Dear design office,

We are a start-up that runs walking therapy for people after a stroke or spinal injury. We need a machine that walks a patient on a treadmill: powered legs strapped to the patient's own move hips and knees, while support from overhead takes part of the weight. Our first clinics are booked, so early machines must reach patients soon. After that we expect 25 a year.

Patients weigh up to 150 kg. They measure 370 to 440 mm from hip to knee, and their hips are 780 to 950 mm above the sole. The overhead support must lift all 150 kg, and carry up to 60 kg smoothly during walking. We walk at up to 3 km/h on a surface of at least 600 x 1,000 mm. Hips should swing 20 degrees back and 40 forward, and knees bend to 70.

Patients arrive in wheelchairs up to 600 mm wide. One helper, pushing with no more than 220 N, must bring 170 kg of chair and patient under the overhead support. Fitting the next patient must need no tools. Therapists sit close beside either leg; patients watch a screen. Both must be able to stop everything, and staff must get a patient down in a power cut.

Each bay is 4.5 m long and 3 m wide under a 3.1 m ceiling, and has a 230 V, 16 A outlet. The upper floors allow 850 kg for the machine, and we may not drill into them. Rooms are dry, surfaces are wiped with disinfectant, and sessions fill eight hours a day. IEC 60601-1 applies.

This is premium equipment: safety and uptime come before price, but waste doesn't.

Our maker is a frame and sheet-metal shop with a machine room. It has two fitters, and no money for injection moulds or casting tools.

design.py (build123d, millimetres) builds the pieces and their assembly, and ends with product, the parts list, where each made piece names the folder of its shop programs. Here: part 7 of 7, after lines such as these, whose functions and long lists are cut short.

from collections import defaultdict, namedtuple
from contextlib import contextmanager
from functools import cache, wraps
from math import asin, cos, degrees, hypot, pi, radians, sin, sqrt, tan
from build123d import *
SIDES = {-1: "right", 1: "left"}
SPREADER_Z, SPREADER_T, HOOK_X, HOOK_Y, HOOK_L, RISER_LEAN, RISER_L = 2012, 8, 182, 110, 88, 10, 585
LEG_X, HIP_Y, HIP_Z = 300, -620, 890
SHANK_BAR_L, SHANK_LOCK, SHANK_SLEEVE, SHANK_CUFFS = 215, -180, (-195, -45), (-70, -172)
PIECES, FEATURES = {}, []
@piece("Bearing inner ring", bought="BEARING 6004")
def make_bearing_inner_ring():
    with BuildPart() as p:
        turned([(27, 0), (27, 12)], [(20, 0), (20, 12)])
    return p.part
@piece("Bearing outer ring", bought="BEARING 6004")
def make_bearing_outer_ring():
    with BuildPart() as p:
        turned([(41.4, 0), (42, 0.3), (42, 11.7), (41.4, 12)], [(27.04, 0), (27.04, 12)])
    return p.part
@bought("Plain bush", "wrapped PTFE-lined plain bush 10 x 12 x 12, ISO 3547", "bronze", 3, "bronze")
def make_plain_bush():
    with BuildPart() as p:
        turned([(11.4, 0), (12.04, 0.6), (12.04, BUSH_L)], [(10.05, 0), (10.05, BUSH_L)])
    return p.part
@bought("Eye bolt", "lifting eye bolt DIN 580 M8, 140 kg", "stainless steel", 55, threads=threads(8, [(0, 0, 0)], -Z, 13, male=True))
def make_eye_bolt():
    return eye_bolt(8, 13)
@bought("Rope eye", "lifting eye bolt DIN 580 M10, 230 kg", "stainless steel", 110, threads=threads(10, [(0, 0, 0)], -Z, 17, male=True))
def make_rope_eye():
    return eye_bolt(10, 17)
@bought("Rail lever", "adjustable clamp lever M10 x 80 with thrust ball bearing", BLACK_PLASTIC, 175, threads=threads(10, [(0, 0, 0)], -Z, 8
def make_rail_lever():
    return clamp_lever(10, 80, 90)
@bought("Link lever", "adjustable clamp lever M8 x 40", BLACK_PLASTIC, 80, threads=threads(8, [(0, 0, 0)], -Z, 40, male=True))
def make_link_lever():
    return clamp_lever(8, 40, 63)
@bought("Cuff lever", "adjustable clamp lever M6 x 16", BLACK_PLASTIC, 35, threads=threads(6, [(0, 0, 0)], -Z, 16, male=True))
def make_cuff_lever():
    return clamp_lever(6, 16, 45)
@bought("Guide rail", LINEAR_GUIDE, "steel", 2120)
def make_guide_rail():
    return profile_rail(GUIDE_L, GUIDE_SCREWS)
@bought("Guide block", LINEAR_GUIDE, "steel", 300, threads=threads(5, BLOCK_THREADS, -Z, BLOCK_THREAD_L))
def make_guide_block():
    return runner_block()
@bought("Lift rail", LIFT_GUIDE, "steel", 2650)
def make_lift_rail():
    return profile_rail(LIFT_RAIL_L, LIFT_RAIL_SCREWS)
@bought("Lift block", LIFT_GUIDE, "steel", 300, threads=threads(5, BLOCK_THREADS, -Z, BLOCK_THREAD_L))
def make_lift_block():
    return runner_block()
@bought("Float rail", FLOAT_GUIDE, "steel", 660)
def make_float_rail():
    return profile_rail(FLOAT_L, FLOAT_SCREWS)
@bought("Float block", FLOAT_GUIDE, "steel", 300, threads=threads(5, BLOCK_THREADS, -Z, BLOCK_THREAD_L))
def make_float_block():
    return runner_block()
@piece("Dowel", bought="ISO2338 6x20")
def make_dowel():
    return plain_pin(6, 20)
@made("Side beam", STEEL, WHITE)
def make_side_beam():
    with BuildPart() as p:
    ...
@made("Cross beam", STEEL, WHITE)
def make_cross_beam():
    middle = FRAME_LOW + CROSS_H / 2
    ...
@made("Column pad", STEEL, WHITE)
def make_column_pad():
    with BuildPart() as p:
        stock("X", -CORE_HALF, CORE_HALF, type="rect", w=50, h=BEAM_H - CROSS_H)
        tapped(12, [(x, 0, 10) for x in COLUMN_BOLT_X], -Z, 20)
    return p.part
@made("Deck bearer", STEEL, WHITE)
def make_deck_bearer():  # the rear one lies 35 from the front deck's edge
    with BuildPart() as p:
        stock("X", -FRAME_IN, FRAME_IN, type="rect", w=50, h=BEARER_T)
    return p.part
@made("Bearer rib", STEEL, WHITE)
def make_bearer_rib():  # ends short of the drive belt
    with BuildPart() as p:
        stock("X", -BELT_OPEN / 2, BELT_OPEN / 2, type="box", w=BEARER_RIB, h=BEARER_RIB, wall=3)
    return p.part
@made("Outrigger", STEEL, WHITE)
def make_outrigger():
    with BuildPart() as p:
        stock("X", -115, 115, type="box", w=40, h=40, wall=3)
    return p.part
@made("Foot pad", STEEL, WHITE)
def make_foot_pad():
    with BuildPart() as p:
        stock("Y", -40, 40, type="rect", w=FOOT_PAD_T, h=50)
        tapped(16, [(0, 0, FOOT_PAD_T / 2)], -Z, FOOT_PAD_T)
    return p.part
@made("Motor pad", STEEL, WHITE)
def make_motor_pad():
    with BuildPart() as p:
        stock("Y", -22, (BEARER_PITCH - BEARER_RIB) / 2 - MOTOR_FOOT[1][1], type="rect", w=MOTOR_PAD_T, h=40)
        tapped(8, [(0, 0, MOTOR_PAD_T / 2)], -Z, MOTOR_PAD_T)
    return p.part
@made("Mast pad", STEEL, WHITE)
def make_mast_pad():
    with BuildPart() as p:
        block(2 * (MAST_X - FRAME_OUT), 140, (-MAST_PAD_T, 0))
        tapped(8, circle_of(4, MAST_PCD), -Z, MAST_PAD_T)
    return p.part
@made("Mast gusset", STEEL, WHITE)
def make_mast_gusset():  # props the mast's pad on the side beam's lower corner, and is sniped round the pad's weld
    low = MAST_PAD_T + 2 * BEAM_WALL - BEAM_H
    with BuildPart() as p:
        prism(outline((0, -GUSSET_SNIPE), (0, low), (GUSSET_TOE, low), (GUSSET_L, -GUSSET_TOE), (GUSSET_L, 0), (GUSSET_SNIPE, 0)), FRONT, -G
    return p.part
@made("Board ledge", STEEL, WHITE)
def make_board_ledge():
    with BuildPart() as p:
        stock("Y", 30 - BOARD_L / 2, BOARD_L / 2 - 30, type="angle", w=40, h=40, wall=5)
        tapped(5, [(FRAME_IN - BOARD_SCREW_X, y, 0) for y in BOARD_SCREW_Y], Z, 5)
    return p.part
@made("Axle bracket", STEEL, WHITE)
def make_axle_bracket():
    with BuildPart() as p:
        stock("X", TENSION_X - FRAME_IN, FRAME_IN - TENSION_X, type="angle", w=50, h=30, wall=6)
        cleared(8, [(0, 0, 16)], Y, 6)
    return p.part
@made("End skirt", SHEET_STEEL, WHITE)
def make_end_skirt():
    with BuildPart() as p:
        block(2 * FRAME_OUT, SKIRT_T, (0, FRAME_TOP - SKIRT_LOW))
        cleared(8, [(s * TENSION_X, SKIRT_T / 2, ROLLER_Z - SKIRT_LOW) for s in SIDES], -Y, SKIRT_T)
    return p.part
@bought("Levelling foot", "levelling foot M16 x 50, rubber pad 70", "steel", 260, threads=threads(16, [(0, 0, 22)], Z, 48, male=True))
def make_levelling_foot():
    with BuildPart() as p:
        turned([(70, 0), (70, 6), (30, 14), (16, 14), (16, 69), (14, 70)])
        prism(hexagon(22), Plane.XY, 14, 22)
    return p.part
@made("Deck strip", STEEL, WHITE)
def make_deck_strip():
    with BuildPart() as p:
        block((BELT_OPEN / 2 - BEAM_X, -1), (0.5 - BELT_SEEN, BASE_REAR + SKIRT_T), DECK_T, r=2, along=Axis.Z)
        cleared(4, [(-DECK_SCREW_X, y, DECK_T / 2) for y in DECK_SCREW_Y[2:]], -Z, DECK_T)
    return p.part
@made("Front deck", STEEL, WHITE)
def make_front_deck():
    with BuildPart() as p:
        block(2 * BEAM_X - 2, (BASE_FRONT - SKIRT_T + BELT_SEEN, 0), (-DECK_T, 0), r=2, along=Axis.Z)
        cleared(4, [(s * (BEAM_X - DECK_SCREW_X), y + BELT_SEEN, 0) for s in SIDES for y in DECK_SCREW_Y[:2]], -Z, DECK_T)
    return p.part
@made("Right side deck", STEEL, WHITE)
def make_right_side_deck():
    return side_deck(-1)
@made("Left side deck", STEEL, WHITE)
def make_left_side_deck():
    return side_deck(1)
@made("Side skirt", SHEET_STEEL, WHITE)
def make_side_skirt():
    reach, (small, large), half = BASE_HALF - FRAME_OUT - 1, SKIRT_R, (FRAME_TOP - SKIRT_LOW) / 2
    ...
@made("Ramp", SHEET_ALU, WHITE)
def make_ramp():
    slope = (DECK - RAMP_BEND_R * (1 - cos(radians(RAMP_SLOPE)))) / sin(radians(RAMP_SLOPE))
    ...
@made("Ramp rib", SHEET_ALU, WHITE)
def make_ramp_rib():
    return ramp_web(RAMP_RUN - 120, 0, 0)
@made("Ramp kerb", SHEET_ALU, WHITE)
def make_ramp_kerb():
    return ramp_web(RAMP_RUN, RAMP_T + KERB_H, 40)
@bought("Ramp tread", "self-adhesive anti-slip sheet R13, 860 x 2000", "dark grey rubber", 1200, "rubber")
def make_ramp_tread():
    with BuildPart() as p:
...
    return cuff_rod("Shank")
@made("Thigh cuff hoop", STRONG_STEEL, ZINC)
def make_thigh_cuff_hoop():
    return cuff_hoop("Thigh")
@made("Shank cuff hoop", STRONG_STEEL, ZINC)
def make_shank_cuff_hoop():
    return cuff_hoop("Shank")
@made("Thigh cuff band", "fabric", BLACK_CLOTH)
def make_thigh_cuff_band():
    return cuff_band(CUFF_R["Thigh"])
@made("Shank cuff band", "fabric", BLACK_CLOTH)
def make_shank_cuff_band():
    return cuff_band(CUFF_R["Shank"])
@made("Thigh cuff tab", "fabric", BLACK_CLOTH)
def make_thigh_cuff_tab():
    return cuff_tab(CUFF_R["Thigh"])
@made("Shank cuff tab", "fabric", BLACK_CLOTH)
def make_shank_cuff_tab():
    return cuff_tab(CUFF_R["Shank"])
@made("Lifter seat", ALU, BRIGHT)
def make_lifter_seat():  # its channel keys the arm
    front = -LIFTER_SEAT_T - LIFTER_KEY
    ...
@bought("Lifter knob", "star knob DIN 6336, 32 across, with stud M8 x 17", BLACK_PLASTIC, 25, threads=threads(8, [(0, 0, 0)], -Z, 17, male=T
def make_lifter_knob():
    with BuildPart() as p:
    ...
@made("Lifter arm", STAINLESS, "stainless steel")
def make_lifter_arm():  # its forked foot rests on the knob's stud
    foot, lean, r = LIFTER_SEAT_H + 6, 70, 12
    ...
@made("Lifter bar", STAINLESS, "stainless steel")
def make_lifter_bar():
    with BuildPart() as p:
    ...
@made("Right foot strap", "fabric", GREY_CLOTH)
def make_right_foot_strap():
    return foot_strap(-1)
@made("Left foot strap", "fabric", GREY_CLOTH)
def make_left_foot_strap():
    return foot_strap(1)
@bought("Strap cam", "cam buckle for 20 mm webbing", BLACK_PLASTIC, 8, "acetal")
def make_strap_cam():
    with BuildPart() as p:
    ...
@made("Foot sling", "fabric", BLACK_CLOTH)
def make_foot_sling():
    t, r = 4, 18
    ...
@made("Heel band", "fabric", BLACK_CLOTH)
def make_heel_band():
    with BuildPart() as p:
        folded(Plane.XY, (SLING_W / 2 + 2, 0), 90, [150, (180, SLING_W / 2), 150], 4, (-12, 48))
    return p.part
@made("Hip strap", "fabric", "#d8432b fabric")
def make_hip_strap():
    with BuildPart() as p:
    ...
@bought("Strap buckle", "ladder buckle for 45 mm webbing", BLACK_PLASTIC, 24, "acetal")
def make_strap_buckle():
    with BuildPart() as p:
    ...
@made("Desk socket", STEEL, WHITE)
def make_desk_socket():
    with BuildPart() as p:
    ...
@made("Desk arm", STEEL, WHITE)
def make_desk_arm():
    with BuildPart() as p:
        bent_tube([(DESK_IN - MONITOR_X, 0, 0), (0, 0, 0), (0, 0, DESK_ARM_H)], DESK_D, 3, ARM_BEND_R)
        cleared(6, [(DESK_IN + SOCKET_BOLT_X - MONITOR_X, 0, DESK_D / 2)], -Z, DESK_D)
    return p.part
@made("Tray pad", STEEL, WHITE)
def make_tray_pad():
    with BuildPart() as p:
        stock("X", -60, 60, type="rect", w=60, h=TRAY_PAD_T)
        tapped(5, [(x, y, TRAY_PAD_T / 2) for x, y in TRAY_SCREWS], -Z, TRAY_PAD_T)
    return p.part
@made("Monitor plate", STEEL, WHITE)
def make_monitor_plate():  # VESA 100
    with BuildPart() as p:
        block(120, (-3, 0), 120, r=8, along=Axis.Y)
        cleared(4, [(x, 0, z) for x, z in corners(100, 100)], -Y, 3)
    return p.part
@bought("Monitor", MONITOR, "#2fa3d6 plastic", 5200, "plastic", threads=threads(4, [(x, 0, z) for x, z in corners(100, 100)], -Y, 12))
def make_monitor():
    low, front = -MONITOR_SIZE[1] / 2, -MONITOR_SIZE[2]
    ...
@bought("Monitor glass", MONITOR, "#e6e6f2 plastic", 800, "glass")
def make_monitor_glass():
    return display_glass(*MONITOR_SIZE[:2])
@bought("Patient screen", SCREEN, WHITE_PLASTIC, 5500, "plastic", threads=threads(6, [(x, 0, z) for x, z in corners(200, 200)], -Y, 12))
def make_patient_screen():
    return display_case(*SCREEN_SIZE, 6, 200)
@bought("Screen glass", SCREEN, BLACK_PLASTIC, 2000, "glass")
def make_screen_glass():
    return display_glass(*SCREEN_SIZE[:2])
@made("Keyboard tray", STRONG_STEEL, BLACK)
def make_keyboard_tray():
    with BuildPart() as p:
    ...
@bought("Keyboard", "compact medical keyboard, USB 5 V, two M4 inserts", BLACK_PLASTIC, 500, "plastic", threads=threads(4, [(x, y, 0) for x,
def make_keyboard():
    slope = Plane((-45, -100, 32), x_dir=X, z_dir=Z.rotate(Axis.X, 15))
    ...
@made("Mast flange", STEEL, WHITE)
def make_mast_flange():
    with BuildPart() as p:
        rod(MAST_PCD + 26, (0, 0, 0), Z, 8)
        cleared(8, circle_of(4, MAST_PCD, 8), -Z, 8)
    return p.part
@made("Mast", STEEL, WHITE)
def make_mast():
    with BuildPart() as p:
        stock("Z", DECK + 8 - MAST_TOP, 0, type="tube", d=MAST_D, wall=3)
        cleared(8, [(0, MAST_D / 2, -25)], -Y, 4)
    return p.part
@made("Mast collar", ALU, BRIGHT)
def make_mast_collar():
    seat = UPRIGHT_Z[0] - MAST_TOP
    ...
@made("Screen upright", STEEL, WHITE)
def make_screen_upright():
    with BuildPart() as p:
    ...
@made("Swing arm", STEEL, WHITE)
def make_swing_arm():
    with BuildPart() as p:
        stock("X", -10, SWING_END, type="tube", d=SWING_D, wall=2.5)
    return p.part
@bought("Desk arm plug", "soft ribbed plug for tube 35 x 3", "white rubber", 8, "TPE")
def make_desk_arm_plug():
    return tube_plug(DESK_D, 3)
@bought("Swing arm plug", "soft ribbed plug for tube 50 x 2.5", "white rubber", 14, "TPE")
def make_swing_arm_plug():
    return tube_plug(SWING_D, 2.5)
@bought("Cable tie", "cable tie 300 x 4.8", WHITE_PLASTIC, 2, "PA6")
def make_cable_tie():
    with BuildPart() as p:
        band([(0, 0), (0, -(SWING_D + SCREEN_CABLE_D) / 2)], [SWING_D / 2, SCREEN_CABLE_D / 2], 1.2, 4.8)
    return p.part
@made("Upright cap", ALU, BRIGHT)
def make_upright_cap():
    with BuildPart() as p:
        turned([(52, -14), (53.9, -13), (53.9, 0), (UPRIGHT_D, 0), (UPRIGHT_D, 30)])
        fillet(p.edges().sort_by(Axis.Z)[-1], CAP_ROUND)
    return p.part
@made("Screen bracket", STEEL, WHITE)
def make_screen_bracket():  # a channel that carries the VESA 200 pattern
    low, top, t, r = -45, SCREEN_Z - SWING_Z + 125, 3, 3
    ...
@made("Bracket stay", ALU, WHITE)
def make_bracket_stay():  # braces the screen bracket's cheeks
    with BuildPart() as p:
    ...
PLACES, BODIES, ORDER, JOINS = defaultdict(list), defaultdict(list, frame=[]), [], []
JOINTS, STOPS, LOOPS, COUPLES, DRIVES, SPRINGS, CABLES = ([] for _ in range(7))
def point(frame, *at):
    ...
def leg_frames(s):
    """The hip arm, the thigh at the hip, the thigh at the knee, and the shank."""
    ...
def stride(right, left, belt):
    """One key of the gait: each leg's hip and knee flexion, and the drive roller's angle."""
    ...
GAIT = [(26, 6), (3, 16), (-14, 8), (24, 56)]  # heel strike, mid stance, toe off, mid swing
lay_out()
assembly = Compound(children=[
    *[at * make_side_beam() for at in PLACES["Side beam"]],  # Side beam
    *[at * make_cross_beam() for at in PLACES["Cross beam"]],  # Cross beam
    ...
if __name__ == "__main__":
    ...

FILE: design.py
    product = {
        "name": "Treadmill gait rehabilitation exoskeleton",
        "yearly": 25,
        "pieces": PIECES,
        "bodies": BODIES,
        "joins": JOINS,
        "joints": JOINTS,
        "stops": STOPS,
        "loops": LOOPS,
        "couples": COUPLES,
        "springs": SPRINGS,
        "drives": DRIVES,
        "tools": [{"on": "Spreader-1", "at": [0, HIP_Y, SPREADER_Z], "payload_kg": 150},
                  *[{"on": f"Shank sleeve-{k + 1}", "at": list(point(leg_frames(s)[3], 0, 0, SHANK_CUFFS[1])), "payload_kg": 8} for k, s in enumerate(SIDES)]],
        # 230 V 13 A: inlet (switch, 16 A fuses) > isolating transformer > C16 breaker > three 48 V supplies, the 24 V supply and the patient's screen.
        #   Foot plate, electrical panel and rear panel each have an earth wire, lug and serrated washer on a bare spot.
        # 48 V 60 A (90 A for 4 s): supplies (4 mm2 each) > two contactors in series (16 mm2) > brake chopper and fuse block > a 4 mm2 feeder to each
        #   of the nine servo drives (20 A, 40 A peak). Motor currents below are phase currents; the bus gives their power, 35 A at the most in walking.
        #   Drives 1, 2 and 8, 9 (20 A fuses): right and left hip and knee motors (11 A, 33 A peak), each by its own hybrid cable, through black hose,
        #   plug and socket, and grey conduit. That cable also carries the motor's and the joint's encoder (5 V) and the rod load cell (24 V, analogue input).
        #   Drive 3 (10 A fuse): preload cylinder, 6 A. 4 (20 A): force cylinder, 11 A, and its brake. 5 (20 A): winch, 11 A, and its brake.
        #   6 (10 A): lift, 6 A, its brake, and the float sensor on its analogue and limit inputs. 7 (25 A): belt motor, 19 A.
        # 24 V 10 A: controller, safety relay, the drives' logic, brakes and load cells, monitor, and interface board, which makes 5 V 0.5 A and feeds fan and sensors.
        #   Board inputs: rope load cell, hoist switch, two range sensors; they reach the controller by RS-485.
        #   Controller's digital inputs: the six keys of the hand pendant and the two of the lift pendant. EtherCAT runs from it through all nine drives.
        # All three stop buttons and the board's two watchdog relays open the safety relay, which drops the contactors and every torque-off input;
        #   the brakes of winch, force cylinder and lift close, and the patient hangs where she was.
        #   The red handle on the column then lowers patient and carriage together, by a Bowden cable each to the winch's and the lift's brake.
        "cables": CABLES,
        "order": ORDER,
        "show": [{"move": {"lift": 48, "winch": -61, "preload": -40, "width crank": 720}, "seconds": 1.2},
                 *[stride(GAIT[(k + 2) % 4], GAIT[k % 4], -260 * (k + 1)) for k in range(9)]],
        "carries": [{"on": ["Spreader-1"], "newtons": 1500}, {"on": ["Running board-1"], "newtons": 1400}],
        "spec": {"grams": 650000, "volts": 230, "watts": 3000},
    }
